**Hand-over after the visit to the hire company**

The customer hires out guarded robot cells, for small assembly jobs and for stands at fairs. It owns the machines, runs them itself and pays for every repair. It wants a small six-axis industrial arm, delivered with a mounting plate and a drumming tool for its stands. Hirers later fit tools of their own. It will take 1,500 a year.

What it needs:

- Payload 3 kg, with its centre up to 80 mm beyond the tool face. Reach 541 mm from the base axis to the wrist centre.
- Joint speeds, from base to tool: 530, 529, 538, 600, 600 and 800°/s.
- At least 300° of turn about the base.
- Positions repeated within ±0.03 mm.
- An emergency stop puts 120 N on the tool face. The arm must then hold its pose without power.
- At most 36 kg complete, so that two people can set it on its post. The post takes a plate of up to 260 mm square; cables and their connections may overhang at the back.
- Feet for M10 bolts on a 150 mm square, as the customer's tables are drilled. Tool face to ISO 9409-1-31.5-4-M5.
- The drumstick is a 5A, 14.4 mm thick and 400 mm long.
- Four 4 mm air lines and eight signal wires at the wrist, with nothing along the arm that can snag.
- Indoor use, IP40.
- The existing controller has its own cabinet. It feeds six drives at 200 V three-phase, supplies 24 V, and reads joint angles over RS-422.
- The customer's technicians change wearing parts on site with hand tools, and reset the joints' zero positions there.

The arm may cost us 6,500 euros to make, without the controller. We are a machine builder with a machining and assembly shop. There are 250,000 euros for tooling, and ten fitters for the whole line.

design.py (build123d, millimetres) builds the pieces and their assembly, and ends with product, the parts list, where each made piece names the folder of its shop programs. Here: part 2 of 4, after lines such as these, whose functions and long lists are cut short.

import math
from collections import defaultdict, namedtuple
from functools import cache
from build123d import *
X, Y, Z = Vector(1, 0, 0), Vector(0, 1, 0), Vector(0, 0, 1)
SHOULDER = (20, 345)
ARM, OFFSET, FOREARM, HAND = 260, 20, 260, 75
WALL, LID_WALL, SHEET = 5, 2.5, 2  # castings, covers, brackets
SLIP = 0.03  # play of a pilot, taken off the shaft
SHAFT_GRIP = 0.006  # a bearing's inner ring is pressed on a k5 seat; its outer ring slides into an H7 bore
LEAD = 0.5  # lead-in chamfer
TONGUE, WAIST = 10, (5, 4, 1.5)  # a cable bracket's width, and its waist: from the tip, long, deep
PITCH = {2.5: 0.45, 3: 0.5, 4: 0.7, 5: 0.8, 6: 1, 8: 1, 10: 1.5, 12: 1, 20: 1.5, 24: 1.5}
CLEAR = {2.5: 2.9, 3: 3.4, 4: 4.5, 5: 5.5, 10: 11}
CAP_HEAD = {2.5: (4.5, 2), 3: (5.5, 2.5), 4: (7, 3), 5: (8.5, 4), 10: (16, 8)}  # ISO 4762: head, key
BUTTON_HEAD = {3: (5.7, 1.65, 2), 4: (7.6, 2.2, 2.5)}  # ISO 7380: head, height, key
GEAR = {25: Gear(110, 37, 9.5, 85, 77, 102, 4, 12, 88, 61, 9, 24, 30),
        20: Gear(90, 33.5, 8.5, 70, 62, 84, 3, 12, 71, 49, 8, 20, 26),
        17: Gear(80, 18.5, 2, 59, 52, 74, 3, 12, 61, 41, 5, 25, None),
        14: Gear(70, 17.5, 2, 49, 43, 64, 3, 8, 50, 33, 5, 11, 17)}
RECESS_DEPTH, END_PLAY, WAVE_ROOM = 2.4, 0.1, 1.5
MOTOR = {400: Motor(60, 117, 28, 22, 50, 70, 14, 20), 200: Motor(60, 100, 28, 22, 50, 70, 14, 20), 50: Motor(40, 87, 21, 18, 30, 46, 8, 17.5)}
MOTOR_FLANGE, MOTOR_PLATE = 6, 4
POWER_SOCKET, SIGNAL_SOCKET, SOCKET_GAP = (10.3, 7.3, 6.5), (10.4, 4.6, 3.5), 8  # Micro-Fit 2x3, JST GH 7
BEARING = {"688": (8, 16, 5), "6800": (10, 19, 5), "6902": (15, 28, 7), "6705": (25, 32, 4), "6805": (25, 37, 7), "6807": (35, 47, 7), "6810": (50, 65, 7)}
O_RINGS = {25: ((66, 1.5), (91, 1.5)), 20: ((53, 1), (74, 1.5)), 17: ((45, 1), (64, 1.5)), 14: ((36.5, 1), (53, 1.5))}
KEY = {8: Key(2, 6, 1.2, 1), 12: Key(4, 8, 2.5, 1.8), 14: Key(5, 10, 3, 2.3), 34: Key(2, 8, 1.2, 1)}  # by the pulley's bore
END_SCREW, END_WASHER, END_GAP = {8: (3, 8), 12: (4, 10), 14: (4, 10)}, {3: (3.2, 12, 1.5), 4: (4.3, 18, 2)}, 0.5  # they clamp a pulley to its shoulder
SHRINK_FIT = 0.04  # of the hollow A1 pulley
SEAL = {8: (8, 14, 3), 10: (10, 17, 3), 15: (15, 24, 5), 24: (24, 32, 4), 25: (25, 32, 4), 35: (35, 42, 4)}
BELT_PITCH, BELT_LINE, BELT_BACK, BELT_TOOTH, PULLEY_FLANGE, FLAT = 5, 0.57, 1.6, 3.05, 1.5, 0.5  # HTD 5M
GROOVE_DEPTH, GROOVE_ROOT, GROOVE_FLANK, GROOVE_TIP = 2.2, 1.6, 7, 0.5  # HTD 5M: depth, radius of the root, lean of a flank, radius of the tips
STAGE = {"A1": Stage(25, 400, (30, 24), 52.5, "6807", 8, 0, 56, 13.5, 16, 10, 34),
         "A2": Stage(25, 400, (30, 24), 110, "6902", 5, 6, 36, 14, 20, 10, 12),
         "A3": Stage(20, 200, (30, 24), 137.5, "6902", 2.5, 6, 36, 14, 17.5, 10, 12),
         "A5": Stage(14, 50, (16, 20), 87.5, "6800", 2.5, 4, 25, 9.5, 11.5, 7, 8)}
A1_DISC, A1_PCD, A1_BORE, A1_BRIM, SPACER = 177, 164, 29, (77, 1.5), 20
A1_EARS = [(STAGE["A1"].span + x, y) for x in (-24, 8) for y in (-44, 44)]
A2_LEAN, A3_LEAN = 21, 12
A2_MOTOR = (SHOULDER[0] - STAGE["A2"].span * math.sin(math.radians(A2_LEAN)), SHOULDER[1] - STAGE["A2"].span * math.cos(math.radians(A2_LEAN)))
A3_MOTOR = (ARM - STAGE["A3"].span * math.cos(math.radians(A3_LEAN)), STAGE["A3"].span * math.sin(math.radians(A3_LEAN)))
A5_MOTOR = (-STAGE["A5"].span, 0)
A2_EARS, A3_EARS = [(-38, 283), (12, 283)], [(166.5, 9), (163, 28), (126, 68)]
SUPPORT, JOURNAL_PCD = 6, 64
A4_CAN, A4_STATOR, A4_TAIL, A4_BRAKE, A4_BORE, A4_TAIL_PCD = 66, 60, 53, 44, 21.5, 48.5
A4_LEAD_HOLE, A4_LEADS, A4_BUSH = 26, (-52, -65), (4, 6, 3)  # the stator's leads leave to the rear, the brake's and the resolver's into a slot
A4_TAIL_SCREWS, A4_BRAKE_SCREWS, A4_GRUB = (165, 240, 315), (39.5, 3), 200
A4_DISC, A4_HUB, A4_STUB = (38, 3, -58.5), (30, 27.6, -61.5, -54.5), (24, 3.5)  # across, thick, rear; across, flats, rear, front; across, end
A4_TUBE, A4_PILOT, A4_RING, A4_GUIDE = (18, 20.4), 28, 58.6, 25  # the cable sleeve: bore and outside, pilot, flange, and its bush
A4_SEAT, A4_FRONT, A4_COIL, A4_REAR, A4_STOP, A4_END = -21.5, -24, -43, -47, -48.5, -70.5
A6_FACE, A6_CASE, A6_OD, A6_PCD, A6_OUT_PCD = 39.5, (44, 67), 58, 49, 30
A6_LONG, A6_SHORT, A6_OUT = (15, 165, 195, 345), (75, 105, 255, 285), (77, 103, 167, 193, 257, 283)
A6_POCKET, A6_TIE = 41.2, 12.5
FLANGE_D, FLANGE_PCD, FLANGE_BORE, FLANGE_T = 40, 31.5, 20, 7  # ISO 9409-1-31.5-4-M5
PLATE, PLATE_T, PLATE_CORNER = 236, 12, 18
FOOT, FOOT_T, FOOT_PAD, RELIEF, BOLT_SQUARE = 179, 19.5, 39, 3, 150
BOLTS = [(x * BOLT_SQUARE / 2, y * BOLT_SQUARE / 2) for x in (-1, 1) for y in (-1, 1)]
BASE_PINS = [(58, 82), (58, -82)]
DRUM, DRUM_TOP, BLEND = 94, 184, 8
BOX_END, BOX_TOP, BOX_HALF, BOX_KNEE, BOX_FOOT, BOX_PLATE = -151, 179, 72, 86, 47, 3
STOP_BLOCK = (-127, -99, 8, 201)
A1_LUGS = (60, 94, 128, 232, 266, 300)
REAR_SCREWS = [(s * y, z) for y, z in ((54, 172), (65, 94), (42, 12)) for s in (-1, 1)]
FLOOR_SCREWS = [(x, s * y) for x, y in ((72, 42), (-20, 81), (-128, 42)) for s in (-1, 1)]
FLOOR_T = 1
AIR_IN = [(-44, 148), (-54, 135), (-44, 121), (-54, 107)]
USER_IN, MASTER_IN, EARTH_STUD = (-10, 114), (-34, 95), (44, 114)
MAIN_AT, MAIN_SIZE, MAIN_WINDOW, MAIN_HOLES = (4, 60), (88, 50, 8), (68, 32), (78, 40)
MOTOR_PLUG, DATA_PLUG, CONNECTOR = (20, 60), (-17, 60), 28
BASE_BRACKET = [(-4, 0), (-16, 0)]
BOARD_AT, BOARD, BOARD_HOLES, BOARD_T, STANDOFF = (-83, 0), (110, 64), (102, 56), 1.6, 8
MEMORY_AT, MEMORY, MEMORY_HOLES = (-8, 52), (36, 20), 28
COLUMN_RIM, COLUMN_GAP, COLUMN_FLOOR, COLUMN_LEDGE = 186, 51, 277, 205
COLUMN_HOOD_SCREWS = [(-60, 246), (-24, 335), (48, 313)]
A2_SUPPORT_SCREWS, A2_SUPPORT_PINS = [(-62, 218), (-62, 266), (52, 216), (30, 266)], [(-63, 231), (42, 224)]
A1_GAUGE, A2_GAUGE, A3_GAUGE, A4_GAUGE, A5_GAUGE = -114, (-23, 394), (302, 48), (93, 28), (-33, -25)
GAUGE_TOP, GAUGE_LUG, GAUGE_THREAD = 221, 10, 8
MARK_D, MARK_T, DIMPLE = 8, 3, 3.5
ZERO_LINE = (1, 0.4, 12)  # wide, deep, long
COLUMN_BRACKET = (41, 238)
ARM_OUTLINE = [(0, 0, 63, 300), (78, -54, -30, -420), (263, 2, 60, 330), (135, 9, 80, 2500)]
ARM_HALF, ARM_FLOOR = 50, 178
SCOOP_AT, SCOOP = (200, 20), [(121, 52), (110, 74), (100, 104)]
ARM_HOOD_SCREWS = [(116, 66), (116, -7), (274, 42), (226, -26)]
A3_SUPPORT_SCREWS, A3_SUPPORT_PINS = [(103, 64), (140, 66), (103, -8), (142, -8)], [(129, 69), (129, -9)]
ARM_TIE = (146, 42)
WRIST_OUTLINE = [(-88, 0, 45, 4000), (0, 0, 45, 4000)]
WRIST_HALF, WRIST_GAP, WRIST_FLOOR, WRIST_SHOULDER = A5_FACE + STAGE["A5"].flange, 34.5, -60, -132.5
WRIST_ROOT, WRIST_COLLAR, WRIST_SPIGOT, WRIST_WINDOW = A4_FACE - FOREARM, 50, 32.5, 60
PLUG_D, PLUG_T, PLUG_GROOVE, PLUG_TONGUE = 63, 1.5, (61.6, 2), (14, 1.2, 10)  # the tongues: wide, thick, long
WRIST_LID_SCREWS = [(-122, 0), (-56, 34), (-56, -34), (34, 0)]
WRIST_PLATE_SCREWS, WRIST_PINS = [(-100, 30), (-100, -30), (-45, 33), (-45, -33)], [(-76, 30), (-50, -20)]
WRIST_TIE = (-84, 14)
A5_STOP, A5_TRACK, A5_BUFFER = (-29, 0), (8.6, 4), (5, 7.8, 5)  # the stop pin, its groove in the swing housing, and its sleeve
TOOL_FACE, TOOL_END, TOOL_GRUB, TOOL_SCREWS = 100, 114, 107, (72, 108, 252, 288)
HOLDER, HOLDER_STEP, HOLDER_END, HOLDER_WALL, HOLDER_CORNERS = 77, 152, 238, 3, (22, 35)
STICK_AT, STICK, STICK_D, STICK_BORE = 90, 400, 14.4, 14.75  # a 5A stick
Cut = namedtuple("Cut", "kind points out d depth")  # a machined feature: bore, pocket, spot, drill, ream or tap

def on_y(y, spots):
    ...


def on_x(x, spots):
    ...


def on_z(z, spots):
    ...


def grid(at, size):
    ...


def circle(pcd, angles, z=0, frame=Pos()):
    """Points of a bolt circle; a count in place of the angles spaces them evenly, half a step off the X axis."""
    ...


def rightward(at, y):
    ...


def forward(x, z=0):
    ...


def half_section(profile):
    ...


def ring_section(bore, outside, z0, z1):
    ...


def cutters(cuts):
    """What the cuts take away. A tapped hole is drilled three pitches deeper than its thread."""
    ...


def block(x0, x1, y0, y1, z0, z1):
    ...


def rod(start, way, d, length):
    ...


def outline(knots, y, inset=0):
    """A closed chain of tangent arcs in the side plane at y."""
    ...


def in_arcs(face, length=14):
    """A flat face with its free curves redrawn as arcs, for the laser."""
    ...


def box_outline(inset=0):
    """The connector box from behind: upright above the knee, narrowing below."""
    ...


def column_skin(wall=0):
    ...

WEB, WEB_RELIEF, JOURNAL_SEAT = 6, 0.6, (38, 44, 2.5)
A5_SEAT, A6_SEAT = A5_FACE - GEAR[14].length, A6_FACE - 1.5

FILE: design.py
# ================================================================ turned pieces
Turned = namedtuple("Turned", "profile cuts", defaults=[()])  # half section (r, z, chamfer) about Z, and the holes that follow


def turned(piece):
    with BuildPart() as part:
        revolve(half_section(piece.profile), Axis.Z)
        if piece.cuts:
            add(cutters(piece.cuts), mode=Mode.SUBTRACT)
    return part.part


def pilot(d, play=SLIP):
    return (d - play) / 2


def tight_shaft(d):
    return (d + SHAFT_GRIP) / 2


def carrier(axis):
    """Centres the circular spline, and holds the input shaft's bearing and lip seal"""
    stage, gear = STAGE[axis], GEAR[STAGE[axis].gear]
    bore, outside, width = BEARING[stage.bearing]
    _, seal, seal_width = SEAL[bore]
    lip, seat = gear.pilot / 2 + 2.5, 0.5 + width
    rim = [(lip, 0), (pilot(A1_DISC, 0.14), 0, LEAD), (pilot(A1_DISC, 0.14), stage.flange, LEAD)] if axis == "A1" else [(lip, stage.flange, LEAD)]
    cuts = [Cut("drill", circle(gear.inner_pcd, gear.count, stage.flange), Z, CLEAR[gear.screw], stage.flange)]
    if axis == "A1":
        cuts += [Cut("tap", circle(A1_PCD, A1_LUGS, stage.flange), Z, 5, stage.flange), Cut("tap", on_z(stage.flange, A1_EARS), Z, 4, stage.flange)]
    return Turned([(gear.pilot / 2, -1.5, 0.3), (lip, -1.5, 0.3), *rim, (pilot(stage.hub), stage.flange), (pilot(stage.hub), stage.hub_end, LEAD),
                   (bore / 2 + 1, stage.hub_end), (bore / 2 + 1, seat + seal_width), (seal / 2, seat + seal_width), (seal / 2, seat, 0.3), (outside / 2, seat),
                   (outside / 2, 0.5, 0.3), (gear.cam / 2 + 1, 0.5), (gear.cam / 2 + 1, 0), (gear.pilot / 2, 0)], cuts)


def pulley_seat(axis, motor=False):
    """Shoulder and end of the input shaft's stub, or of the motor's from its face."""
    stage = STAGE[axis]
    shoulder = stage.teeth_at - PULLEY_FLANGE
    if motor:
        shoulder = {"A1": stage.flange + SPACER + MOTOR_PLATE - stage.teeth_at - stage.width - PULLEY_FLANGE, "A5": stage.teeth_at - stage.flange}.get(axis, stage.teeth_at - stage.flange - stage.wall)
    return shoulder, shoulder + PULLEY_FLANGE + stage.width - END_GAP


def end_tap(bore, end):
    d, length = END_SCREW[bore]
    return Cut("tap", [Z * end], Z, d, length - 1)


def key_place(bore, seat):
    return forward(bore / 2 - KEY[bore].seat, sum(seat) / 2)


def make_key(bore):
    side, length = KEY[bore][:2]
    with BuildPart() as key:
        with BuildSketch():
            SlotOverall(length, side)
        extrude(amount=side)
    return key.part


def input_shaft(axis):
    """Carries the wave generator between its two bearings, and the driven pulley"""
    stage, gear = STAGE[axis], GEAR[STAGE[axis].gear]
    seat, tail, flange = tight_shaft(BEARING[stage.bearing][0]), 6.5 + END_PLAY - gear.length, gear.cam_pcd / 2 + 3.3
    (shoulder, end), stub = pulley_seat(axis), pilot(stage.bore, 0.01)
    return Turned([(0, tail - 4.8), (tight_shaft(8), tail - 4.8, LEAD), (tight_shaft(8), tail), (5.2, tail), (5.2, -gear.cam_width - 3), (flange, -gear.cam_width - 3, 0.3),
                   (flange, -gear.cam_width, 0.3), (pilot(gear.cam_bore), -gear.cam_width), (pilot(gear.cam_bore), 0), (min(seat + 2, pilot(gear.cam_bore)), 0.5),
                   (seat, 0.5), (seat, shoulder, 0.3), (stub, shoulder), (stub, end, LEAD), (0, end)],
                  [Cut("drill", circle(gear.cam_pcd, 4, -gear.cam_width), Z, CLEAR[3], 3), end_tap(stage.bore, end)])


def shaft_flat(d, z0, z1):
    return block(d / 2 - FLAT, d, -d, d, z0, z1)


def make_input_shaft(axis):
    stage = STAGE[axis]
    with BuildPart() as shaft:
        add(turned(input_shaft(axis)))
        add(key_place(stage.bore, pulley_seat(axis)) * make_key(stage.bore), mode=Mode.SUBTRACT)
    return shaft.part


def gear_cap(size):
    """Closes the flexspline's grease room, and holds the input shaft's tail bearing"""
    recess = pilot(GEAR[size].recess)
    return Turned([(0, 0), (recess, 0, 0.3), (recess, RECESS_DEPTH, LEAD), (11, RECESS_DEPTH), (11, 6.5, LEAD), (8, 6.5, 0.3),
                   (8, 1.5), (6.5, 1.5), (6.5, 1.1), (0, 1.1)])


A1_CAP = Turned([(25, 0, 3), (pilot(GEAR[25].recess), 0, 0.3), (pilot(GEAR[25].recess), RECESS_DEPTH, LEAD), (29.5, RECESS_DEPTH), (29.5, 26.5, LEAD), (23.5, 26.5, 0.3),
                 (23.5, 19.5 - END_PLAY), (21, 19.5 - END_PLAY, 0.3), (21, 15.5), (18.5, 15.5), (18.5, 13.5), (25, 13.5)])
# The brim of the A1 sleeve is caught between the column and the gear cap
A1_SLEEVE = Turned([(24.5, 0.1 - A1_BRIM[1]), (pilot(A1_BRIM[0], 1), 0.1 - A1_BRIM[1], 0.3), (pilot(A1_BRIM[0], 1), 0), (pilot(50, 0.2), 0), (pilot(50, 0.2), 13, LEAD),
                    (14, 13), (14, 75.5, LEAD), (12.5, 75.5, LEAD), (12.5, 13), (13.8, 9.9), (21, 6), (23, 3), (23, 0)])
# The A4 sleeve is bolted to the wrist by its flange. Its tail runs in a bush whose mouth stands still with the elbow
A4_MOUTH = A4_END - 5.5
A4_SLEEVE = Turned([(A4_TUBE[0] / 2, A4_MOUTH + 0.3, 0.3), (A4_TUBE[1] / 2, A4_MOUTH + 0.3, LEAD), (A4_TUBE[1] / 2, WEB - 1.2), (pilot(A4_PILOT), WEB - 1.2, 0.3), (pilot(A4_PILOT), WEB),
                    (A4_RING / 2, WEB, 0.3), (A4_RING / 2, WEB + SHEET, 0.3), (A4_TUBE[0] / 2, WEB + SHEET, 2)],
                   [Cut("drill", circle(GEAR[17].inner_pcd, 12, WEB + SHEET), Z, CLEAR[3], SHEET)])
GUIDE_BUSH = Turned([(A4_TUBE[0] / 2, A4_MOUTH - 4, 2), (A4_GUIDE / 2 + 0.04, A4_MOUTH - 4, LEAD), (A4_GUIDE / 2 + 0.04, A4_END), (A4_GUIDE / 2 + 2, A4_END), (A4_GUIDE / 2 + 2, A4_END + 1),
                     (A4_TUBE[1] / 2 + 0.08, A4_END + 1, 0.8), (A4_TUBE[1] / 2 + 0.08, A4_MOUTH), (A4_TUBE[0] / 2, A4_MOUTH)])
JOURNAL = Turned([(22, -14, 1.5), (tight_shaft(50), -14, LEAD), (tight_shaft(50), -7), (pilot(54), -7, 0.3), (pilot(54), 0), (36, 0), (36, 3, LEAD), (26, 3), (23, 1.5), (22, -2)],
                 [Cut("drill", circle(JOURNAL_PCD, 4, 3), Z, CLEAR[3], 3)])
A5_JOURNAL = Turned([(11, -19, LEAD), (tight_shaft(25), -19, LEAD), (tight_shaft(25), -12), (14.2, -12), (14.2, -10.5), (pilot(JOURNAL_SEAT[0]), -10.5, LEAD),
                     (pilot(JOURNAL_SEAT[0]), -JOURNAL_SEAT[2]), (pilot(JOURNAL_SEAT[1], 0.4), -JOURNAL_SEAT[2], 0.3), (pilot(JOURNAL_SEAT[1], 0.4), 0, 0.3), (14, 0), (11, -5)])
STOP_PIN = Turned([(0, WRIST_GAP - WRIST_HALF - A5_BUFFER[2]), (A5_BUFFER[0] / 2, WRIST_GAP - WRIST_HALF - A5_BUFFER[2], LEAD), (A5_BUFFER[0] / 2, WRIST_GAP - WRIST_HALF),
                   (pilot(8), WRIST_GAP - WRIST_HALF, 0.3), (pilot(8), -1.5), (4.8, -1.5), (4.8, -0.1, 0.3), (0, -0.1)])
# The end shield centres the motor housing on the gear, so its flange stands clear in the neck.
A4_HOUSING = Turned([(A4_BRAKE / 2, A4_END, 0.3), (A4_TAIL / 2, A4_END, 0.3), (A4_TAIL / 2, A4_COIL - 3), (A4_CAN / 2, A4_COIL - 3, 1), (A4_CAN / 2, A4_SEAT),
                     (pilot(GEAR[17].od, 0.2), A4_SEAT, LEAD), (pilot(GEAR[17].od, 0.2), -GEAR[17].length, 0.3), (A4_STATOR / 2, -GEAR[17].length, 0.3), (A4_STATOR / 2, A4_COIL),
                     (16, A4_COIL, 0.3), (16, A4_REAR), (15, A4_REAR), (15, A4_STOP), (A4_BRAKE / 2, A4_STOP)],
                    [Cut("drill", circle(GEAR[17].outer_pcd, 12, -GEAR[17].length), Z, CLEAR[3], 3), Cut("tap", circle(A4_TAIL_PCD, A4_TAIL_SCREWS, A4_END), -Z, 2.5, 5.5),
                     Cut("drill", [Vector(A4_LEAD_HOLE, 0, A4_COIL)], Z, *A4_BUSH[1:]), Cut("spot", circle(*A4_BRAKE_SCREWS, A4_COIL), Z, 4.8, 2.8),
                     Cut("drill", circle(*A4_BRAKE_SCREWS, A4_COIL), Z, CLEAR[2.5], A4_COIL - A4_STOP),
                     Cut("tap", circle(A4_TAIL, [A4_GRUB], A4_END + 5), X.rotate(Axis.Z, A4_GRUB), 3, (A4_TAIL - A4_BRAKE) / 2 + LEAD)])
A4_SHIELD = Turned([(18.5, A4_FRONT, 0.3), (pilot(A4_STATOR), A4_FRONT, LEAD), (pilot(A4_STATOR), -GEAR[17].length), (pilot(GEAR[17].recess), -GEAR[17].length),
                    (pilot(GEAR[17].recess), RECESS_DEPTH - GEAR[17].length, LEAD), (20, RECESS_DEPTH - GEAR[17].length), (20, A4_FRONT + 12.5, LEAD),
                    (13.5, A4_FRONT + 12.5), (13.5, A4_FRONT + 11), (16, A4_FRONT + 11), (16, A4_FRONT + 7 + END_PLAY, 0.3), (18.5, A4_FRONT + 7 + END_PLAY)])
A4_SHAFT_END = A4_END + 2
A4_SHAFT = Turned([(A4_BORE / 2, A4_SHAFT_END, 0.3), (tight_shaft(25), A4_SHAFT_END, LEAD), (tight_shaft(25), A4_COIL), (13.6, A4_COIL), (14, A4_COIL + 1), (14, A4_FRONT, 0.3),
                   (tight_shaft(25), A4_FRONT), (tight_shaft(25), -LEAD), (A4_STUB[0] / 2, 0), (A4_STUB[0] / 2, A4_STUB[1], LEAD), (A4_BORE / 2, A4_STUB[1], 0.3)])
# The plug's barbs slope both ways: it is pushed in by hand, and prised out at its notch
PLUG_SKIRT, BARB, BARB_AT, PRY_NOTCH = pilot(WRIST_WINDOW, 0.1), 0.55, PLUG_GROOVE[1] - PLUG_TONGUE[2], 1.2
WRIST_CAP = Turned([(0, -PLUG_T), (PLUG_SKIRT - PLUG_TONGUE[1], -PLUG_T), (PLUG_SKIRT - PLUG_TONGUE[1], -PLUG_TONGUE[2]), (PLUG_SKIRT - 0.15, -PLUG_TONGUE[2]),
                    (PLUG_SKIRT + BARB, BARB_AT - BARB - 0.2), (PLUG_SKIRT + BARB, BARB_AT - BARB), (PLUG_SKIRT, BARB_AT), (PLUG_SKIRT, -PLUG_T),
                    (pilot(PLUG_D, 0.2), -PLUG_T), (pilot(PLUG_D, 0.2), 0), (0, 0)])
A6_ADAPTER = Turned([(15, A6_SEAT, 0.3), (pilot(A6_OD - 3), A6_SEAT, 0.3), (pilot(A6_OD - 3), A6_FACE), (A6_OD / 2, A6_FACE), (A6_OD / 2, A6_CASE[0], 0.3),
                     (pilot(38), A6_CASE[0]), (pilot(38), A6_CASE[0] + 1.5, 0.3), (7, A6_CASE[0] + 1.5, 0.3), (7, A6_CASE[0] - 1.5), (5, A6_CASE[0] - 1.5),
                     (5, A6_SEAT + 3), (15, A6_SEAT + 3)],
                    [Cut("spot", circle(MOTOR[50].pcd, 4, A6_CASE[0]), Z, 6, 3.2), Cut("drill", circle(MOTOR[50].pcd, 4, A6_CASE[0]), Z, CLEAR[3], 6),
                     Cut("drill", circle(A6_PCD, A6_LONG, A6_CASE[0]), Z, CLEAR[3], 6), Cut("tap", circle(A6_PCD, A6_SHORT, A6_CASE[0]), Z, 3, 6)])
FLANGE_BACK = HAND - FLANGE_T
TOOL_FLANGE = Turned([(0, FLANGE_BACK - 2), (pilot(12), FLANGE_BACK - 2, LEAD), (pilot(12), FLANGE_BACK), (pilot(FLANGE_D), FLANGE_BACK, 0.3), (pilot(FLANGE_D), HAND, LEAD),
                      (FLANGE_BORE / 2, HAND, LEAD), (FLANGE_BORE / 2, HAND - 4), (0, HAND - 4)],
                     [Cut("tap", circle(FLANGE_PCD, 4, HAND), Z, 5, FLANGE_T), Cut("ream", circle(FLANGE_PCD, [0], HAND), Z, 5, FLANGE_T),
                      Cut("spot", circle(A6_OUT_PCD, A6_OUT, HAND), Z, 5.8, 3.5), Cut("drill", circle(A6_OUT_PCD, A6_OUT, HAND), Z, CLEAR[3], FLANGE_T)])
TOOL_BOSS = HOLDER / 2 - HOLDER_WALL - 0.7
TOOL_ADAPTER = Turned([(0, HAND - 3), (pilot(FLANGE_BORE), HAND - 3, LEAD), (pilot(FLANGE_BORE), HAND), (FLANGE_D / 2, HAND, LEAD), (FLANGE_D / 2, TOOL_FACE - 2),
                       (HOLDER / 2, TOOL_FACE - 2, LEAD), (HOLDER / 2, TOOL_FACE), (TOOL_BOSS, TOOL_FACE), (TOOL_BOSS, TOOL_END, 1), (STICK_BORE / 2, TOOL_END, 1),
                       (STICK_BORE / 2, STICK_AT), (0, STICK_AT)],
                      [Cut("spot", circle(FLANGE_PCD, 4, TOOL_END), Z, 10, TOOL_END - HAND - 19), Cut("drill", circle(FLANGE_PCD, 4, HAND + 19), Z, CLEAR[5], 19),
                       Cut("ream", circle(FLANGE_PCD, [0], HAND), -Z, 5, 6), Cut("tap", [Vector(0, TOOL_BOSS, TOOL_GRUB)], Y, 5, TOOL_BOSS - 4.5),
                       *(Cut("tap", [p], Vector(p.X, p.Y).normalized(), 3, 7.5) for p in circle(2 * TOOL_BOSS, TOOL_SCREWS, TOOL_GRUB))])
# The gauge screws into the cartridge's M5 thread and pushes the sprung pin onto the next link, where it finds the bottom of the mark's dimple
CARTRIDGE_THREAD = (GAUGE_THREAD, 7.5, 1.5)  # diameter, length, relief
CARTRIDGE_HEAD, CARTRIDGE_SLOT, CARTRIDGE_ROOM = 3, (1.5, 1), (4.2, 6.5)  # the slot takes a screwdriver
PIN_D, PIN_HEAD, PIN_STROKE, PIN_POINT, PIN_GROOVE, CLIP_T = 2, 1.5, 2.4, 0.7, (1.5, 0.5), 0.4
PIN_LENGTH = {"A1": GAUGE_TOP - STOP_BLOCK[3] - 1, "A2": GAUGE_LUG, "A3": GAUGE_LUG, "A5": GAUGE_LUG}
PIN_SPRING = {"wire": 0.3, "outer": 3.8, "active_coils": 4, "free_length": 7, "fitted_length": CARTRIDGE_ROOM[1] - PIN_HEAD}
CARTRIDGE = Turned([(PIN_D / 2 + 0.025, -CARTRIDGE_THREAD[1]), (GAUGE_THREAD / 2, -CARTRIDGE_THREAD[1], LEAD), (GAUGE_THREAD / 2, 0), (5.5, 0), (5.5, CARTRIDGE_HEAD, LEAD),
                    (PIN_D / 2 + 0.025, CARTRIDGE_HEAD)],
                   [Cut("spot", [Z * CARTRIDGE_HEAD], Z, CARTRIDGE_ROOM[0], CARTRIDGE_ROOM[1] + CARTRIDGE_HEAD), Cut("tap", [Z * CARTRIDGE_HEAD], Z, 5, CARTRIDGE_HEAD)])
DIMPLE_DEPTH = DIMPLE / 2 * math.tan(math.radians(30))
MARK = Turned([(0, -MARK_T), (pilot(MARK_D, 0.04), -MARK_T, LEAD), (pilot(MARK_D, 0.04), 0, 0.3), (DIMPLE / 2, 0), (0, -DIMPLE_DEPTH)])
DRUMSTICK = Turned([(0, 0), (STICK_D / 2, 0, 1), (STICK_D / 2, STICK - 110), (5.6, STICK - 55), (3.4, STICK - 15), (4.8, STICK - 10), (4.8, STICK - 6), (3.6, STICK - 2), (1.5, STICK), (0, STICK)])


def make_carrier(axis):
    return turned(carrier(axis))


def make_gear_cap(size):
    return turned(gear_cap(size))


def make_a1_gear_cap():
    return turned(A1_CAP)


def make_a1_cable_sleeve():
    return turned(A1_SLEEVE)


def make_a4_cable_sleeve():
    return turned(A4_SLEEVE)


def make_journal():
    return turned(JOURNAL)


def make_a5_journal():
    return turned(A5_JOURNAL)


def make_guide_bush():
    return turned(GUIDE_BUSH)


def make_a5_stop_pin():
    return turned(STOP_PIN)


def make_a4_motor_housing():
    """Its tail is slotted, so that brake and resolver slide in with their leads."""
    with BuildPart() as housing:
        add(turned(A4_HOUSING))
        with BuildSketch(Plane.XY.offset(A4_END)):
            SlotCenterPoint((A4_CAN / 2, 0), (A4_BRAKE / 2 - 1, 0), A4_BUSH[1])
        extrude(amount=A4_COIL - A4_BUSH[2] - A4_END, mode=Mode.SUBTRACT)
    return housing.part


def make_a4_end_shield():
    return turned(A4_SHIELD)


def make_a4_hollow_shaft():
    gear = GEAR[17]
    with BuildPart() as shaft:
        add(turned(A4_SHAFT))
        add([shaft_flat(gear.cam_bore + SLIP, *span) for span in ((-gear.cam_width, 0), (A4_SHAFT_END, A4_HUB[3]))], mode=Mode.SUBTRACT)
    return shaft.part


def make_wrist_plug():
    with BuildPart() as plug:
        add(turned(WRIST_CAP))
        add([Rot(0, 0, turn) * block(-PLUG_D, PLUG_D, PLUG_TONGUE[0] / 2, PLUG_D, -PLUG_TONGUE[2], -PLUG_T) for turn in (0, 180)], mode=Mode.SUBTRACT)
        add(block(-PLUG_D, PLUG_D, PLUG_D / 2 - PRY_NOTCH, PLUG_D, -PLUG_T, 0), mode=Mode.SUBTRACT)
    return plug.part


def make_a6_motor_adapter():
    return turned(A6_ADAPTER)


def make_tool_flange():
    """The groove in its rim stands over the line on the gear case when A6 is at 0"""
    with BuildPart() as flange:
        add(turned(TOOL_FLANGE))
        add(rod((-FLANGE_D / 2, 0, FLANGE_BACK), Z, ZERO_LINE[0], FLANGE_T / 2), mode=Mode.SUBTRACT)
    return flange.part


def make_tool_adapter():
    return turned(TOOL_ADAPTER)


def make_mastering_cartridge():
    d, _, relief = CARTRIDGE_THREAD
    with BuildPart() as cartridge:
        add(turned(CARTRIDGE))
        revolve(ring_section(d - 1.4 * PITCH[d], d + 1, -relief, 0), Axis.Z, mode=Mode.SUBTRACT)
        with Locations(Z * CARTRIDGE_HEAD):
            Box(3 * d, CARTRIDGE_SLOT[0], 2 * CARTRIDGE_SLOT[1], mode=Mode.SUBTRACT)
    return cartridge.part


def gauge_pin(length):
    """Its head slides in the cartridge; the collar inside the spring ends its stroke."""
    head, collar, stop = pilot(CARTRIDGE_ROOM[0], 0.06), PIN_D / 2 + 0.4, PIN_STROKE - CARTRIDGE_ROOM[1]
    return Turned([(0, -length), (PIN_D / 2, -length, PIN_POINT), (PIN_D / 2, stop), (collar, stop), (collar, -PIN_HEAD), (head, -PIN_HEAD), (head, 0, 0.2), (0, 0)])


def make_gauge_pin(length):
    with BuildPart() as pin:
        add(turned(gauge_pin(length)))
        revolve(ring_section(PIN_GROOVE[0], 2 * PIN_D, -CARTRIDGE_THREAD[1] - PIN_GROOVE[1], -CARTRIDGE_THREAD[1]), Axis.Z, mode=Mode.SUBTRACT)
    return pin.part


def make_gauge_spring():
    return make_ring(PIN_SPRING["outer"] - 2 * PIN_SPRING["wire"], PIN_SPRING["outer"], PIN_SPRING["fitted_length"])


def make_mastering_mark():
    return turned(MARK)


def make_drumstick():
    return turned(DRUMSTICK)


def tip_radius(teeth):
    return teeth * BELT_PITCH / math.tau - BELT_LINE


def pulley(axis, teeth, bore):
    """The blank of an HTD 5M pulley with one flange; the two of a stage face opposite ways"""
    stage, tip = STAGE[axis], tip_radius(teeth)
    return Turned([(bore / 2, -PULLEY_FLANGE), (tip + 2.2, -PULLEY_FLANGE, 0.3), (tip + 2.2, 0, LEAD), (tip, 0), (tip, stage.width, 0.3), (bore / 2, stage.width, 0.3)])


def htd_groove(teeth):
    """The wall of the groove on the X axis, from one tooth's tip round the root to the next."""
    tip, normal = tip_radius(teeth), Y.rotate(Axis.Z, GROOVE_FLANK)
    root, rise = X * (tip - GROOVE_DEPTH + GROOVE_ROOT), X.rotate(Axis.Z, GROOVE_FLANK)
    off = root.dot(normal) + GROOVE_ROOT + GROOVE_TIP
    centre = normal * off + rise * math.sqrt((tip - GROOVE_TIP) ** 2 - off ** 2)
    left = [centre.normalized() * tip, centre + (centre.normalized() - normal).normalized() * GROOVE_TIP, centre - normal * GROOVE_TIP, root + normal * GROOVE_ROOT]
    right = [Vector(p.X, -p.Y) for p in reversed(left)]
    return Wire([Edge.make_three_point_arc(*left[:3]), Edge.make_line(*left[2:]), Edge.make_three_point_arc(left[3], root - X * GROOVE_ROOT, right[0]),
                 Edge.make_line(*right[:2]), Edge.make_three_point_arc(*right[1:])])


def make_pulley(axis, teeth, bore):
    """The keyway lies under a tooth."""
    stage, wall, key = STAGE[axis], htd_groove(teeth), KEY[bore]
    groove = Face(Wire([*wall.edges(), *Wire.make_polygon([wall @ 1, wall @ 1 + X, wall @ 0 + X, wall @ 0], close=False).edges()]))
    with BuildPart() as wheel:
        add(turned(pulley(axis, teeth, bore)))
        with BuildSketch():
            with PolarLocations(0, teeth, 180 / teeth):
                add(groove)
        extrude(amount=stage.width, dir=Z, mode=Mode.SUBTRACT)
        add(block(0, bore / 2 + key.way, -key.side / 2, key.side / 2, -PULLEY_FLANGE, stage.width), mode=Mode.SUBTRACT)
    return wheel.part


HOLDER_RIM = HOLDER_END - HOLDER_WALL
HOLDER_CUTS = [Cut("drill", [Vector(0, HOLDER / 2, TOOL_GRUB)], Y, 6, 5),
               *(Cut("drill", [p], Vector(p.X, p.Y).normalized(), CLEAR[3], 5) for p in circle(HOLDER, TOOL_SCREWS, TOOL_GRUB))]


def holder_section(side, wall=0):
    """The box is so round below that it runs on from the neck; above, its corners stand out."""
    with BuildSketch() as sketch:
        Rectangle(side - 2 * wall, side - 2 * wall)
        for end, radius in zip((0, -1), HOLDER_CORNERS):
            fillet(sketch.vertices().group_by(Axis.X)[end], radius - wall)
    return sketch.sketch


def holder_skin(wall=0):
    """A round neck under a box, both drafted toward the neck."""
    with BuildPart() as skin:
        loft([Plane.XY.offset(z) * holder_section(side, wall) for z, side in ((HOLDER_STEP + wall, HOLDER + 1), (HOLDER_RIM, HOLDER + 3))])
        revolve(half_section([(0, TOOL_FACE), (HOLDER / 2 - 0.6 - wall, TOOL_FACE), (HOLDER / 2 - wall, HOLDER_STEP + wall), (0, HOLDER_STEP + wall)]), Axis.Z)
    return skin.part


def make_stick_holder():
    with BuildPart() as holder:
        add(holder_skin())
        add([holder_skin(HOLDER_WALL), *cutters(HOLDER_CUTS)], mode=Mode.SUBTRACT)
    return holder.part


def make_stick_holder_lid():
    """Guides the stick; a piece of its own, so that the box leaves its mould"""
    with BuildPart() as lid:
        extrude(Plane.XY.offset(HOLDER_RIM) * holder_section(HOLDER + 3), amount=HOLDER_WALL)
        fillet(lid.edges().group_by(Axis.Z)[-1], 2)
        with BuildSketch(Plane.XY.offset(HOLDER_RIM)):
            for wall, mode in ((HOLDER_WALL + 0.15, Mode.ADD), (HOLDER_WALL + 1.8, Mode.SUBTRACT)):
                add(holder_section(HOLDER + 3, wall), mode=mode)
        extrude(amount=-2.5)
        with Locations(Z * HOLDER_END):
            Hole(STICK_D / 2 + 0.3)
    return lid.part


# ================================================================ plates and brackets
Plate = namedtuple("Plate", "plane face thickness cuts", defaults=[()])  # the outline on its plane, and the holes that are drilled after cutting


def plate(piece):
    with BuildPart() as part:
        extrude(piece.plane * piece.face, amount=piece.thickness, dir=piece.plane.z_dir)
        if piece.cuts:
            add(cutters(piece.cuts), mode=Mode.SUBTRACT)
    return part.part


def right_side(y):
    return Plane.XZ.offset(y)


def motor_ears(axis):
    """The slots of a motor plate, from the motor's axis and as seen from the pulley."""
    at, ears = {"A1": ((STAGE["A1"].span, 0), A1_EARS), "A2": (A2_MOTOR, A2_EARS), "A3": (A3_MOTOR, A3_EARS)}[axis]
    return [(x - at[0], at[1] - z) for x, z in ears]


def motor_plate(axis):
    """Slides with its motor along the belt, to tension it"""
    motor, ears, along = MOTOR[STAGE[axis].motor], motor_ears(axis), {"A1": 0, "A2": A2_LEAN - 90, "A3": A3_LEAN}[axis]
    with BuildSketch() as sketch:
        Rectangle(motor.side, motor.side + 6)
        Circle(motor.pcd / 2 + 4.2, mode=Mode.INTERSECT)
        for x, y in ears:
            SlotCenterPoint((x * 0.75, y * 0.75), (x, y), 15)
        Circle(motor.pilot / 2 + 0.1, mode=Mode.SUBTRACT)
        with Locations(*ears):
            SlotCenterToCenter(2.5, CLEAR[4], rotation=along, mode=Mode.SUBTRACT)
    return Plate(Plane.XY, sketch.sketch, MOTOR_PLATE, [Cut("tap", circle(motor.pcd, 4, MOTOR_PLATE), Z, 4, MOTOR_PLATE)])


def support_cuts(half, at, pins, taps):
    face = -half - SUPPORT
    return [Cut("bore", on_y(face, [at]), -Y, 54, SUPPORT), Cut("ream", on_y(face, pins), -Y, 4, SUPPORT),
            Cut("tap", [*circle(JOURNAL_PCD, 4, 0, rightward(at, face)), *on_y(face, taps)], -Y, 3, SUPPORT)]

@cache
def a2_support_plate():
    """The column's right cheek, inside the rim of its cable cover."""
    outer = right_side(COLUMN_GAP + SUPPORT)
    rim = (column_skin(LID_WALL + 0.6) & block(-100, 100, outer.origin.Y, 0, COLUMN_LEDGE + 4, 420)).faces().filter_by(Plane.XZ).sort_by(Axis.Y)[0]
    with BuildSketch() as sketch:
        add(outer.to_local_coords(in_arcs(rim)))
        with Locations((-9, 227)):
            RectangleRounded(88, 66, 4, mode=Mode.SUBTRACT)
        with Locations(A2_MOTOR):
            Circle(29, mode=Mode.SUBTRACT)
        with Locations(*A2_SUPPORT_SCREWS):
            Circle(CLEAR[4] / 2, mode=Mode.SUBTRACT)
    return Plate(right_side(COLUMN_GAP), sketch.sketch, SUPPORT, support_cuts(COLUMN_GAP, SHOULDER, A2_SUPPORT_PINS, [*COLUMN_HOOD_SCREWS, COLUMN_BRACKET]))


@cache
def a3_support_plate():
    """The link arm's right cheek, with a tongue for a cable tie."""
    side = right_side(ARM_HALF)
    with BuildSketch() as sketch:
        add(side.to_local_coords(Face(outline(ARM_OUTLINE, -ARM_HALF, 8.4))))
        with Locations(SCOOP_AT):
            Circle(115, mode=Mode.INTERSECT)
        with Locations((115, 27)):
            RectangleRounded(84, 58, 8, mode=Mode.SUBTRACT)
        with Locations(ARM_TIE):
            with Locations((8, 0)):
                RectangleRounded(30, 10, 2)
            with Locations((-7, 0)):
                RectangleRounded(6, 14, 2)
        with Locations(*A3_SUPPORT_SCREWS):
            Circle(CLEAR[4] / 2, mode=Mode.SUBTRACT)
    return Plate(side, sketch.sketch, SUPPORT, support_cuts(ARM_HALF, (ARM, 0), A3_SUPPORT_PINS, ARM_HOOD_SCREWS))


@cache
def wrist_plate(side):
    """The left one carries the A5 gear and motor, the right one holds the journal in"""
    stage, gear, motor = STAGE["A5"], GEAR[14], MOTOR[50]
    face = side * (WRIST_HALF + stage.wall)
    cuts = [Cut("ream", on_y(face, WRIST_PINS), Y * side, 4, stage.wall), Cut("tap", on_y(face, WRIST_LID_SCREWS), Y * side, 3, stage.wall)]
    with BuildSketch() as sketch:
        add(Plane.XZ.to_local_coords(Face(outline(WRIST_OUTLINE, 0, 5))))
        with Locations(*WRIST_PLATE_SCREWS):
            Circle(CLEAR[3] / 2, mode=Mode.SUBTRACT)
        if side > 0:
            with Locations(*circle(gear.inner_pcd, gear.count)):
                Circle(CLEAR[3] / 2, mode=Mode.SUBTRACT)
            with Locations(A5_MOTOR):
                SlotCenterToCenter(2.5, motor.pilot + 0.4, mode=Mode.SUBTRACT)
                with Locations(*circle(motor.pcd, 4)):
                    SlotCenterToCenter(2.5, CLEAR[3], mode=Mode.SUBTRACT)
            with Locations(A5_GAUGE):
                Circle(5.8, mode=Mode.SUBTRACT)
            cuts += [Cut("bore", [Y * face], Y, stage.hub, stage.wall)]
        else:
            Circle(14.5, mode=Mode.SUBTRACT)
            with Locations((A5_MOTOR[0] - 3.5, 0)):
                RectangleRounded(52, 48, 5, mode=Mode.SUBTRACT)
            with Locations(WRIST_TIE):
                with Locations((12, 0)):
                    Rectangle(34, 7)
                with Locations((-5, 0)):
                    RectangleRounded(4, 10, 1.5)
    return Plate(right_side(-face if side > 0 else WRIST_HALF), sketch.sketch, stage.wall, cuts)


@cache
def connector_plate():
    face = BOX_END - BOX_PLATE
    with BuildSketch() as sketch:
        add(box_outline())
        with Locations(MAIN_AT):
            RectangleRounded(*MAIN_WINDOW, 6, mode=Mode.SUBTRACT)
        with Locations(*REAR_SCREWS):
            Circle(CLEAR[3] / 2, mode=Mode.SUBTRACT)
    return Plate(Plane.YZ.offset(face), sketch.sketch, BOX_PLATE,
                 [Cut("tap", on_x(face, spots), -X, d, BOX_PLATE) for d, spots in ((3, grid(MAIN_AT, MAIN_HOLES)), (4, [EARTH_STUD]), (8, AIR_IN), (12, [USER_IN, MASTER_IN]))])


@cache
def connector_flange():
    face = BOX_END - BOX_PLATE - MAIN_SIZE[2]
    with BuildSketch() as sketch:
        with Locations(MAIN_AT):
            RectangleRounded(*MAIN_SIZE[:2], 4)
    return Plate(Plane.YZ.offset(face), sketch.sketch, MAIN_SIZE[2],
                 [Cut("drill", on_x(face, grid(MAIN_AT, MAIN_HOLES)), -X, CLEAR[3], MAIN_SIZE[2]),
                  Cut("tap", on_x(face, [MOTOR_PLUG]), -X, 24, MAIN_SIZE[2]), Cut("tap", on_x(face, [DATA_PLUG]), -X, 20, MAIN_SIZE[2])])


BOARD_POSTS, MEMORY_POSTS = grid(BOARD_AT, BOARD_HOLES), [(MEMORY_AT[0] + s * MEMORY_HOLES / 2, MEMORY_AT[1]) for s in (-1, 1)]


@cache
def floor_plate():
    """Closes the base from below, and carries the boards"""
    with BuildSketch() as sketch:
        Circle(DRUM - WALL - 1)
        with Locations((BOX_END / 2 + 2, 0)):
            RectangleRounded(-BOX_END - 4, 2 * BOX_FOOT - 1, 5)
        with Locations(*FLOOR_SCREWS, *BASE_BRACKET):
            Circle(CLEAR[3] / 2, mode=Mode.SUBTRACT)
        with Locations(*BOARD_POSTS, *MEMORY_POSTS):
            Circle(2.1, mode=Mode.SUBTRACT)
    return Plate(Plane.XY.offset(RELIEF - FLOOR_T), sketch.sketch, FLOOR_T)


@cache
def pedestal_plate():
    with BuildSketch() as sketch:
        Rectangle(PLATE, PLATE)
        chamfer(sketch.vertices(), PLATE_CORNER)
    return Plate(Plane.XY.offset(-PLATE_T), sketch.sketch, PLATE_T, [Cut("tap", on_z(0, BOLTS), Z, 10, PLATE_T), Cut("ream", on_z(0, BASE_PINS), Z, 6, PLATE_T)])


@cache
def socket_plate():
    """Carries the A4 sockets and the guide bush; it is cut away on the side of the A3 reducer"""
    with BuildSketch() as sketch:
        Circle(A4_TAIL / 2 + 1)
        with Locations((0, A4_GUIDE / 2 + 2)):
            Rectangle(60, 20, align=(Align.CENTER, Align.MIN), mode=Mode.SUBTRACT)
        with Locations(*circle(A4_TAIL_PCD, A4_TAIL_SCREWS)):
            Circle(CLEAR[2.5] / 2, mode=Mode.SUBTRACT)
    return Plate(Plane.XY.offset(A4_END - SHEET), sketch.sketch, SHEET, [Cut("bore", [Z * A4_END], Z, A4_GUIDE, SHEET)])


def make_socket_plate():
    return plate(socket_plate())


def make_motor_plate(axis):
    return plate(motor_plate(axis))


def make_a2_support_plate():
    return plate(a2_support_plate())


def make_a3_support_plate():
    return plate(a3_support_plate())


def make_wrist_plate(side):
    return plate(wrist_plate(side))


def make_connector_plate():
    return plate(connector_plate())


def make_connector_flange():
    return plate(connector_flange())


def make_floor_plate():
    return plate(floor_plate())


def make_pedestal_plate():
    return plate(pedestal_plate())


# A cable bracket is a flat foot on z = 0 and a tongue that is bent along a path of (x, z) corners, with a waist for the tie
Bracket = namedtuple("Bracket", "foot holes path sheet", defaults=[SHEET])


def ring_foot(bore, outside):
    return Face(Wire.make_circle(outside / 2), [Wire.make_circle(bore / 2)])


def strip_foot(x0, x1):
    return Face(Wire.make_polygon([(x0, -TONGUE / 2), (x1, -TONGUE / 2), (x1, TONGUE / 2), (x0, TONGUE / 2)]))


BRACKET = {"base": Bracket(strip_foot(-4, 16), [Cut("drill", [X * 0, X * 12], -Z, CLEAR[3], SHEET)], [(14, SHEET / 2), (21, SHEET / 2), (21, 35), (42, 35)]),
           "column": Bracket(strip_foot(-4, 4), [Cut("drill", [X * 0], -Z, CLEAR[3], SHEET)], [(3, SHEET / 2), (8.5, SHEET / 2), (8.5, 24)]),
           "wrist": Bracket(ring_foot(A4_PILOT + 1, A4_RING), [Cut("drill", circle(GEAR[17].inner_pcd, 12), -Z, CLEAR[3], SHEET)],
                            [(-16, SHEET / 2), (-10, SHEET / 2), (-10, 11.5)]),
           "swing": Bracket(strip_foot(-2.6, 2.6), [Cut("drill", [X * 0], -Z, 2.6, 1)], [(2, 0.5), (4.4, 0.5), (4.4, 26)], 1)}


def make_cable_bracket(where):
    foot, holes, path, sheet = BRACKET[where]
    (x0, z0), (x1, z1) = path[-2:]
    way = Vector(x1 - x0, 0, z1 - z0).normalized()
    with BuildPart() as bracket:
        extrude(foot, amount=sheet, dir=Z)
        with BuildSketch(Plane.XZ):
            with BuildLine():
                FilletPolyline(*path, radius=1.5 * sheet)
            trace(line_width=sheet)
        extrude(amount=TONGUE / 2, both=True)
        with Locations(Plane(origin=Vector(x1, 0, z1) - way * WAIST[0], x_dir=Y, z_dir=way)):
            with GridLocations(TONGUE, 0, 2, 1):
                Box(2 * WAIST[2], 2 * sheet, WAIST[1], mode=Mode.SUBTRACT)
        add(cutters(holes), mode=Mode.SUBTRACT)
    return bracket.part


def bare_board(size, holes):
    with BuildPart() as board:
        with BuildSketch():
            Rectangle(*size)
            with Locations(*holes):
                Circle(1.6, mode=Mode.SUBTRACT)
        extrude(amount=BOARD_T)
    return board.part


def make_resolver_board():
    return bare_board(BOARD, grid((0, 0), BOARD_HOLES))


def make_memory_board():
    return bare_board(MEMORY, [(s * MEMORY_HOLES / 2, 0) for s in (-1, 1)])


# ================================================================ bought parts
def revolved(*profile):
    return turned(Turned(profile))


def make_ring(bore, outside, height):
    with BuildPart() as ring:
        revolve(ring_section(bore, outside, 0, height), Axis.Z)
    return ring.part


def socket_head(profile, key, top, depth):
    with BuildPart() as screw:
        revolve(half_section(profile), Axis.Z)
        with BuildSketch(Plane.XY.offset(top)):
            RegularPolygon(key / 2, 6, major_radius=False)
        extrude(amount=-depth, mode=Mode.SUBTRACT)
    return screw.part


def make_cap_screw(d, length):
    head, key = CAP_HEAD[d]
    return socket_head([(0, -length), (d / 2, -length, 0.12 * d), (d / 2, 0), (head / 2, 0), (head / 2, d, 0.1 * d), (0, d)], key, d, 0.55 * d)


def make_button_screw(d, length):
    head, high, key = BUTTON_HEAD[d]
    return socket_head([(0, -length), (d / 2, -length, 0.12 * d), (d / 2, 0), (head / 2, 0), (head / 2, 0.15 * high), (0.455 * head, 0.4 * high), (0.23 * head, high), (0, high)], key, high, high * 2 / 3)


def make_e_clip():
    """DIN 6799, 1.5"""
    with BuildPart() as clip:
        with BuildSketch():
            Circle(2)
            Circle(PIN_GROOVE[0] / 2, mode=Mode.SUBTRACT)
            Rectangle(3, 1.28, align=(Align.MIN, Align.CENTER), mode=Mode.SUBTRACT)
        extrude(amount=CLIP_T)
    return clip.part


def make_set_screw(d, length):
    return socket_head([(0, -length), (d / 2, -length, 0.12 * d), (d / 2, 0), (0, 0)], d / 2, 0, d / 2)


def make_nut(d, flats, height, collar=0):
    with BuildPart() as nut:
        with BuildSketch():
            RegularPolygon(flats / 2, 6, major_radius=False)
        extrude(amount=height)
        Cylinder(flats / 2 - 0.15, height + collar, align=(Align.CENTER, Align.CENTER, Align.MIN))
        Hole(d / 2)
    return nut.part


def make_dowel(d, length):
    return revolved((0, 0), (d / 2, 0, d / 10), (d / 2, length, d / 10), (0, length))


def make_inner_ring(number):
    bore, outside, width = BEARING[number]
    race, middle, track = bore / 2 + 0.16 * (outside - bore), width / 2, 0.05 * (outside - bore)
    return revolved((bore / 2, 0), (race, 0), (race, middle - track), (race - track, middle), (race, middle + track), (race, width), (bore / 2, width))


def make_outer_ring(number):
    """The outer ring with the balls and their shields."""
    bore, outside, width = BEARING[number]
    race, lip = bore / 2 + 0.16 * (outside - bore) + 0.03, outside / 2 - 0.16 * (outside - bore)
    middle, track = width / 2, 0.05 * (outside - bore)
    return revolved((race, 0.3), (lip, 0.3), (lip, 0), (outside / 2, 0, 0.3), (outside / 2, width, 0.3), (lip, width), (lip, width - 0.3), (race, width - 0.3),
                    (race, middle + track), (race - track, middle), (race, middle - track))


def make_wave_washer(bore, outside):
    """Preloads a support bearing: it stands 0.3 higher than its room."""
    with BuildPart() as washer:
        with BuildSketch(Plane.XZ):
            crests = [((k - 4) * outside / 7.5, WAVE_ROOM * (k % 2)) for k in range(9)]
            Polygon(*crests, *((x, z + 0.3) for x, z in reversed(crests)), align=None)
        extrude(amount=outside, both=True)
        revolve(ring_section(bore, outside, -1, 2), Axis.Z, mode=Mode.INTERSECT)
    return washer.part


def make_earth_stud():
    return socket_head([(0, -10), (2, -10, LEAD), (2, 0), (4, 0), (4, 0.8), (3.5, 0.8), (3.5, 4.8, 0.4), (0, 4.8)], 3, 4.8, 2.2)


def make_lip_seal(shaft):
    """As it is sold: the lip stands inside the shaft's size, and the rim outside the bore's."""
    bore, outside, width = SEAL[shaft]
    r, rim = bore / 2 - 0.2, outside / 2 + 0.1
    return revolved((r, 0.6), (r + 0.8, 0.6), (r + 1.4, width - 1), (rim - 1, width - 1), (rim - 1, 0.3), (rim, 0.3), (rim, width, 0.4), (r + 0.8, width), (r, 1.4))


def make_o_ring(bore, cord):
    with BuildPart() as ring:
        Torus((bore + cord) / 2, cord / 2)
    return ring.part


def o_ring_groove(bore, cord, face, way):
    return Solid.revolve(ring_section(bore - 0.3 * cord, bore + 2.3 * cord, face, face + way * 0.8 * cord), 360, Axis.Z)


def spline_taps(size):
    gear = GEAR[size]
    return [Cut("tap", circle(gear.inner_pcd, gear.count), Z, gear.screw, 10.5 if gear.screw == 4 else 6.5)]


def cam_taps(size):
    return [Cut("tap", circle(GEAR[size].cam_pcd, 4), Z, 3, GEAR[size].cam_width)]


def make_circular_spline(size):
    """The rigid ring of a strain wave unit; it is the inner race of the crossed roller bearing."""
    gear = GEAR[size]
    bore, race, middle = gear.cam / 2 + 1, gear.pilot / 2 - 0.01, -(gear.length + gear.step - 4) / 2
    with BuildPart() as spline:
        revolve(half_section([(bore, 4 - gear.length), (race, 4 - gear.length), (race, middle - 3), (race + 3, middle), (race, middle + 3), (race, 0, 0.4), (bore, 0)]), Axis.Z)
        add([*cutters(spline_taps(size)), o_ring_groove(*O_RINGS[size][0], 0, -1)], mode=Mode.SUBTRACT)
    return spline.part


def make_flexspline(size):
    """The hat-shaped flexspline, with the outer race of the crossed roller bearing."""
    gear = GEAR[size]
    bore, race, middle, back = gear.cam / 2 + 0.05, gear.pilot / 2 + 0.04, -(gear.length + gear.step - 4) / 2, -gear.length
    with BuildPart() as spline:
        revolve(half_section([(gear.recess / 2, back), (pilot(gear.od), back, LEAD), (pilot(gear.od), -gear.step), (race, -gear.step), (race, middle + 3),
                              (race + 3, middle), (race, middle - 3), (race, back + 3.4), (bore + 0.9, back + 3.4), (bore + 0.9, -0.5), (bore, -0.5),
                              (bore, back + RECESS_DEPTH), (gear.recess / 2, back + RECESS_DEPTH)]), Axis.Z)
        add([rod(p, Z, CLEAR[gear.screw], gear.length) for p in circle(gear.outer_pcd, gear.count, back)], mode=Mode.SUBTRACT)
        add(o_ring_groove(*O_RINGS[size][1], back, 1), mode=Mode.SUBTRACT)
    return spline.part


def make_wave_generator(size):
    """The elliptical cam in its thin ball bearing, drawn round."""
    gear = GEAR[size]
    bore, rim, width = (gear.cam_bore + (0 if gear.cam_pcd else SLIP)) / 2, gear.cam / 2, gear.cam_width
    with BuildPart() as cam:
        revolve(half_section([(bore, -width, 0.4), (rim - 4, -width), (rim - 4, 1 - width), (rim - 1.2, 1 - width), (rim - 1.2, -width), (rim, -width), (rim, 0),
                              (rim - 1.2, 0), (rim - 1.2, -1), (rim - 4, -1), (rim - 4, 0), (bore, 0)]), Axis.Z)
        if gear.cam_pcd:
            add(cutters(cam_taps(size)), mode=Mode.SUBTRACT)
        else:
            add(block(bore - FLAT, bore + 1, -5, 5, -width, 0))
    return cam.part


def make_hollow_wave_generator():
    stage, gear = STAGE["A1"], GEAR[25]
    seat, stub, back, (shoulder, end) = tight_shaft(BEARING[stage.bearing][0]), (stage.bore + SHRINK_FIT) / 2, -gear.cam_width, pulley_seat("A1")
    with BuildPart() as cam:
        revolve(half_section([(A1_BORE / 2, -22.5), (seat, -22.5, LEAD), (seat, back - 1.5), (seat + 1.8, back - 1.5), (seat + 1.8, back), (gear.cam / 2, back), (gear.cam / 2, 0),
                              (seat + 1.8, 0), (seat + 1.8, 0.5), (seat, 0.5), (seat, shoulder, 0.1), (stub, shoulder), (stub, end, LEAD), (A1_BORE / 2, end)]), Axis.Z)
        add(key_place(stage.bore, (shoulder, end)) * make_key(stage.bore), mode=Mode.SUBTRACT)
    return cam.part


A6_TAPS = [Cut("tap", circle(A6_OUT_PCD, A6_OUT, FLANGE_BACK), Z, 3, 6)]


def make_a6_gear_case():
    back, front = A6_CASE
    spots = circle(A6_PCD, A6_LONG + A6_SHORT, front)
    width, depth, _ = ZERO_LINE
    with BuildPart() as case:
        add(turned(Turned([(19, back), (A6_OD / 2, back, 0.3), (A6_OD / 2, front, LEAD), (18.55, front), (18.55, front - 2), (20.55, front - 4), (18.55, front - 6),
                           (18.55, back + 10), (17.5, back + 10), (17.5, back + 2), (19, back + 2)], [Cut("spot", spots, Z, 5.8, 3), Cut("drill", spots, Z, CLEAR[3], front - back)])))
        add(block(-A6_OD / 2, -FLANGE_D / 2, -width / 2, width / 2, front - depth, front), mode=Mode.SUBTRACT)
    return case.part


def make_a6_flexspline():
    back, front = A6_CASE
    return turned(Turned([(0, back + 14), (16.55, back + 14), (16.55, back + 3), (17.45, back + 3), (17.45, back + 14), (18.5, back + 14), (18.5, front - 6), (20.5, front - 4),
                          (18.5, front - 2), (18.5, FLANGE_BACK), (6, FLANGE_BACK, 0.4), (6, FLANGE_BACK - 2.5), (0, FLANGE_BACK - 2.5)], A6_TAPS))


def make_a6_wave_generator():
    back = A6_CASE[0] + 3
    with BuildPart() as cam:
        revolve(half_section([(0, back), (16.5, back), (16.5, back + 5), (8, back + 5), (8, back + 8.5), (0, back + 8.5)]), Axis.Z)
        add(rod(Z * back, Z, MOTOR[50].shaft + 0.02, 9) - shaft_flat(MOTOR[50].shaft + 0.04, back, back + 9), mode=Mode.SUBTRACT)
    return cam.part


def motor_sockets(watts, radial=False):
    """The mouths of a motor's power and resolver sockets, as frames whose Z points out."""
    motor = MOTOR[watts]
    middle = Pos(0, 0, -motor.length) * Rot(0, 180, 0)
    if radial and watts == 50:
        middle = Pos(-motor.side / 2, 0, -A6_SEAT) * Rot(0, -90, 0) * Rot(0, 0, -90)
    elif radial:
        middle = Pos(7 - motor.side / 2, 0, motor.cap / 2 - motor.length) * Rot(0, -90, 0)
    return [middle * Pos(0, s * SOCKET_GAP / 2 + 0.7, 0) for s in (-1, 1)]


def socket_wells(mouths):
    return [mouth * block(-w / 2, w / 2, -h / 2, h / 2, -depth, 3) for mouth, (w, h, depth) in zip(mouths, (POWER_SOCKET, SIGNAL_SOCKET))]


def motor_section(motor, relieved=True):
    with BuildSketch() as sketch:
        Rectangle(motor.side, motor.side)
        Circle(motor.pcd / 2 + 3.5, mode=Mode.INTERSECT)
        if relieved:
            with PolarLocations(motor.pcd / 2, 4, 45):
                Circle(4.2, mode=Mode.SUBTRACT)
    return sketch.sketch


SMALL_MOTOR_TAPS = [Cut("tap", circle(MOTOR[50].pcd, 4), Z, 3, MOTOR_FLANGE)]
A6_MOTOR_TAPS = [*SMALL_MOTOR_TAPS, Cut("tap", [Vector(-MOTOR[50].side / 2, 0, A6_TIE - A6_SEAT)], -X, 2.5, 6)]


def make_stator(watts, radial=False):
    motor = MOTOR[watts]
    length = motor.length - motor.brake - motor.cap
    with BuildPart() as stator:
        extrude(motor_section(motor, False), amount=-MOTOR_FLANGE)
        extrude(motor_section(motor), amount=-length)
        add(rod(Z * 0, Z, motor.pilot - SLIP, 2.5))
        add([rod(Z * -length, Z, motor.shaft + 0.04, length + 3), rod(Z * -length, Z, motor.side / 2 + 1, length - 9)], mode=Mode.SUBTRACT)
        if watts == 50:
            add([*cutters(A6_MOTOR_TAPS if radial else SMALL_MOTOR_TAPS), *socket_wells(motor_sockets(watts, True) if radial else [])], mode=Mode.SUBTRACT)
        else:
            add([rod(p, -Z, CLEAR[4], MOTOR_FLANGE) for p in circle(motor.pcd, 4)], mode=Mode.SUBTRACT)
    return stator.part


def rotor_taps(axis):
    return [end_tap(MOTOR[STAGE[axis].motor].shaft, pulley_seat(axis, True)[1])]


def make_rotor(watts, axis):
    """Shaft, magnets and brake disc. For a pulley the shaft has a shoulder, a keyseat and a tapped end; for the A6 wave generator, a flat."""
    motor = MOTOR[watts]
    r, drum, rear = motor.shaft / 2 - 0.01, motor.side / 4, motor.brake + motor.cap - motor.length
    if axis in STAGE:
        shoulder, end = pulley_seat(axis, True)
        nose = [(r, 2.7), (r + 1.5, 2.7), (r + 1.5, shoulder), (r, shoulder), (r, end, 0.3), (0, end)]
        cuts = [key_place(motor.shaft, (shoulder, end)) * make_key(motor.shaft), *cutters(rotor_taps(axis))]
    else:
        nose, cuts = [(r, motor.shaft_length, LEAD), (0, motor.shaft_length)], [shaft_flat(motor.shaft, 8, motor.shaft_length)]
    with BuildPart() as rotor:
        revolve(half_section([(0, 9 - motor.length), (r, 9 - motor.length), (r, rear - 7), (drum + 5, rear - 7), (drum + 5, rear - 5), (r, rear - 5), (r, rear + 0.1),
                              (drum, rear + 0.1), (drum, -9.1), (r, -9.1), *nose]), Axis.Z)
        add(cuts, mode=Mode.SUBTRACT)
    return rotor.part


def make_brake(watts):
    motor = MOTOR[watts]
    rear = motor.brake + motor.cap - motor.length
    with BuildPart() as brake:
        extrude(Plane.XY.offset(rear) * motor_section(motor), amount=-motor.brake)
        add([rod(Z * rear, -Z, motor.shaft + 0.04, motor.brake), rod(Z * (rear - 4.8), -Z, motor.side / 2 + 11, 2.4)], mode=Mode.SUBTRACT)
    return brake.part


def make_resolver(watts, radial=False):
    motor = MOTOR[watts]
    rear = motor.cap - motor.length
    with BuildPart() as resolver:
        revolve(half_section([(0, -motor.length), (motor.side * 5 / 12, -motor.length, 1.5), (motor.side * 5 / 12, rear), (motor.shaft / 2 + 0.5, rear),
                              (motor.shaft / 2 + 0.5, 8 - motor.length), (0, 8 - motor.length)]), Axis.Z)
        if radial and watts > 50:
            add(block(-motor.side, 7 - motor.side / 2, -20, 20, -motor.length, rear), mode=Mode.SUBTRACT)
        if watts > 50 or not radial:
            add(socket_wells(motor_sockets(watts, radial)), mode=Mode.SUBTRACT)
    return resolver.part


def make_frameless_stator():
    rim = A4_STATOR / 2 - 0.02
    return revolved((20, 0), (rim, 0, LEAD), (rim, 15), (rim - 2, 15), (rim - 2, 18, 1), (20, 18, 1), (20, 15), (18.8, 15), (18.8, 3), (20, 3))


RING_BRAKE_T = 12
RING_BRAKE_TAPS = [Cut("tap", circle(*A4_BRAKE_SCREWS, RING_BRAKE_T), Z, 2.5, 4.5)]


def make_ring_brake():
    """The magnet body is in front, the counter plate behind the disc."""
    rim, bore, slot = A4_BRAKE / 2 - 0.02, A4_HUB[0] / 2 + 0.5, A4_DISC[0] / 2 + 0.3
    rear = A4_DISC[2] - A4_STOP + RING_BRAKE_T - 0.1
    front = rear + A4_DISC[1] + 0.2
    return turned(Turned([(bore, 0), (rim, 0), (rim, RING_BRAKE_T, LEAD), (bore, RING_BRAKE_T), (bore, front), (slot, front), (slot, rear), (bore, rear)], RING_BRAKE_TAPS))


def hub_section(play=0):
    with BuildSketch() as sketch:
        Circle((A4_HUB[0] + play) / 2)
        Rectangle(A4_HUB[1] + play, A4_HUB[1] + play, mode=Mode.INTERSECT)
    return sketch.sketch


def d_bore(height):
    """Fits the flat on the tail of the A4 shaft."""
    d = GEAR[17].cam_bore + 0.05
    return rod(Z * 0, Z, d, height) - shaft_flat(d, 0, height)


def make_brake_hub():
    with BuildPart() as hub:
        extrude(hub_section(), amount=A4_HUB[3] - A4_HUB[2])
        chamfer(hub.edges().group_by(Axis.Z)[-1], LEAD)
        add(d_bore(A4_HUB[3] - A4_HUB[2]), mode=Mode.SUBTRACT)
    return hub.part


def make_brake_disc():
    """Floats on its square hub, so that the springs clamp both faces."""
    with BuildPart() as disc:
        Cylinder(A4_DISC[0] / 2, A4_DISC[1], align=(Align.CENTER, Align.CENTER, Align.MIN))
        extrude(hub_section(0.06), amount=A4_DISC[1], mode=Mode.SUBTRACT)
    return disc.part


def make_resolver_rotor():
    with BuildPart() as rotor:
        Cylinder(15.7, A4_HUB[2] - A4_SHAFT_END, align=(Align.CENTER, Align.CENTER, Align.MIN))
        add(d_bore(A4_HUB[2] - A4_SHAFT_END), mode=Mode.SUBTRACT)
    return rotor.part


A4_BLOCK = (15.5, 28.5, -8.5, 8.5, A4_END - SHEET - 24, A4_END - SHEET)
A4_SOCKETS = [Pos(22, s * SOCKET_GAP / 2 + 0.7, A4_BLOCK[4]) * Rot(0, 180, 0) for s in (-1, 1)]


def make_a4_socket_block():
    with BuildPart() as sockets:
        add(block(*A4_BLOCK))
        add(socket_wells(A4_SOCKETS), mode=Mode.SUBTRACT)
    return sockets.part


def make_bulkhead(thread, inside, hexagon, *nose):
    """A fitting that screws into a wall: thread below z = 0, hexagon and nose (r, z) above."""
    with BuildPart() as fitting:
        revolve(half_section([(0, -inside), (thread / 2, -inside, LEAD), (thread / 2, 0), *nose]), Axis.Z)
        with BuildSketch():
            RegularPolygon(hexagon / 2, 6, major_radius=False)
        extrude(amount=2 + thread / 6)
    return fitting.part


def make_air_fitting():
    return make_bulkhead(8, 9, 9, (4, 8, LEAD), (2, 8), (2, 3.5), (0, 3.5))


def make_air_plug():
    return revolved((0, 3.5), (2, 3.5, 0.3), (2, 20), (3, 21), (3, 34, 1), (0, 34))


def make_signal_socket():
    return make_bulkhead(12, 8, 14, (6, 12, LEAD), (4.2, 12), (4.2, 6), (0, 6))


def make_socket_cap():
    return revolved((6, 5), (8, 5, LEAD), (8, 17, 1.5), (0, 17), (0, 12), (6, 12))


def make_cable_connector(thread):
    r = thread / 2 + 3
    return make_bulkhead(thread, 14, thread + 6, (r - 1, 0), (r - 1, 9), (r + 1, 9, 1), (r + 1, 20, 1), (r, 20), (r, CONNECTOR, 3), (0, CONNECTOR))
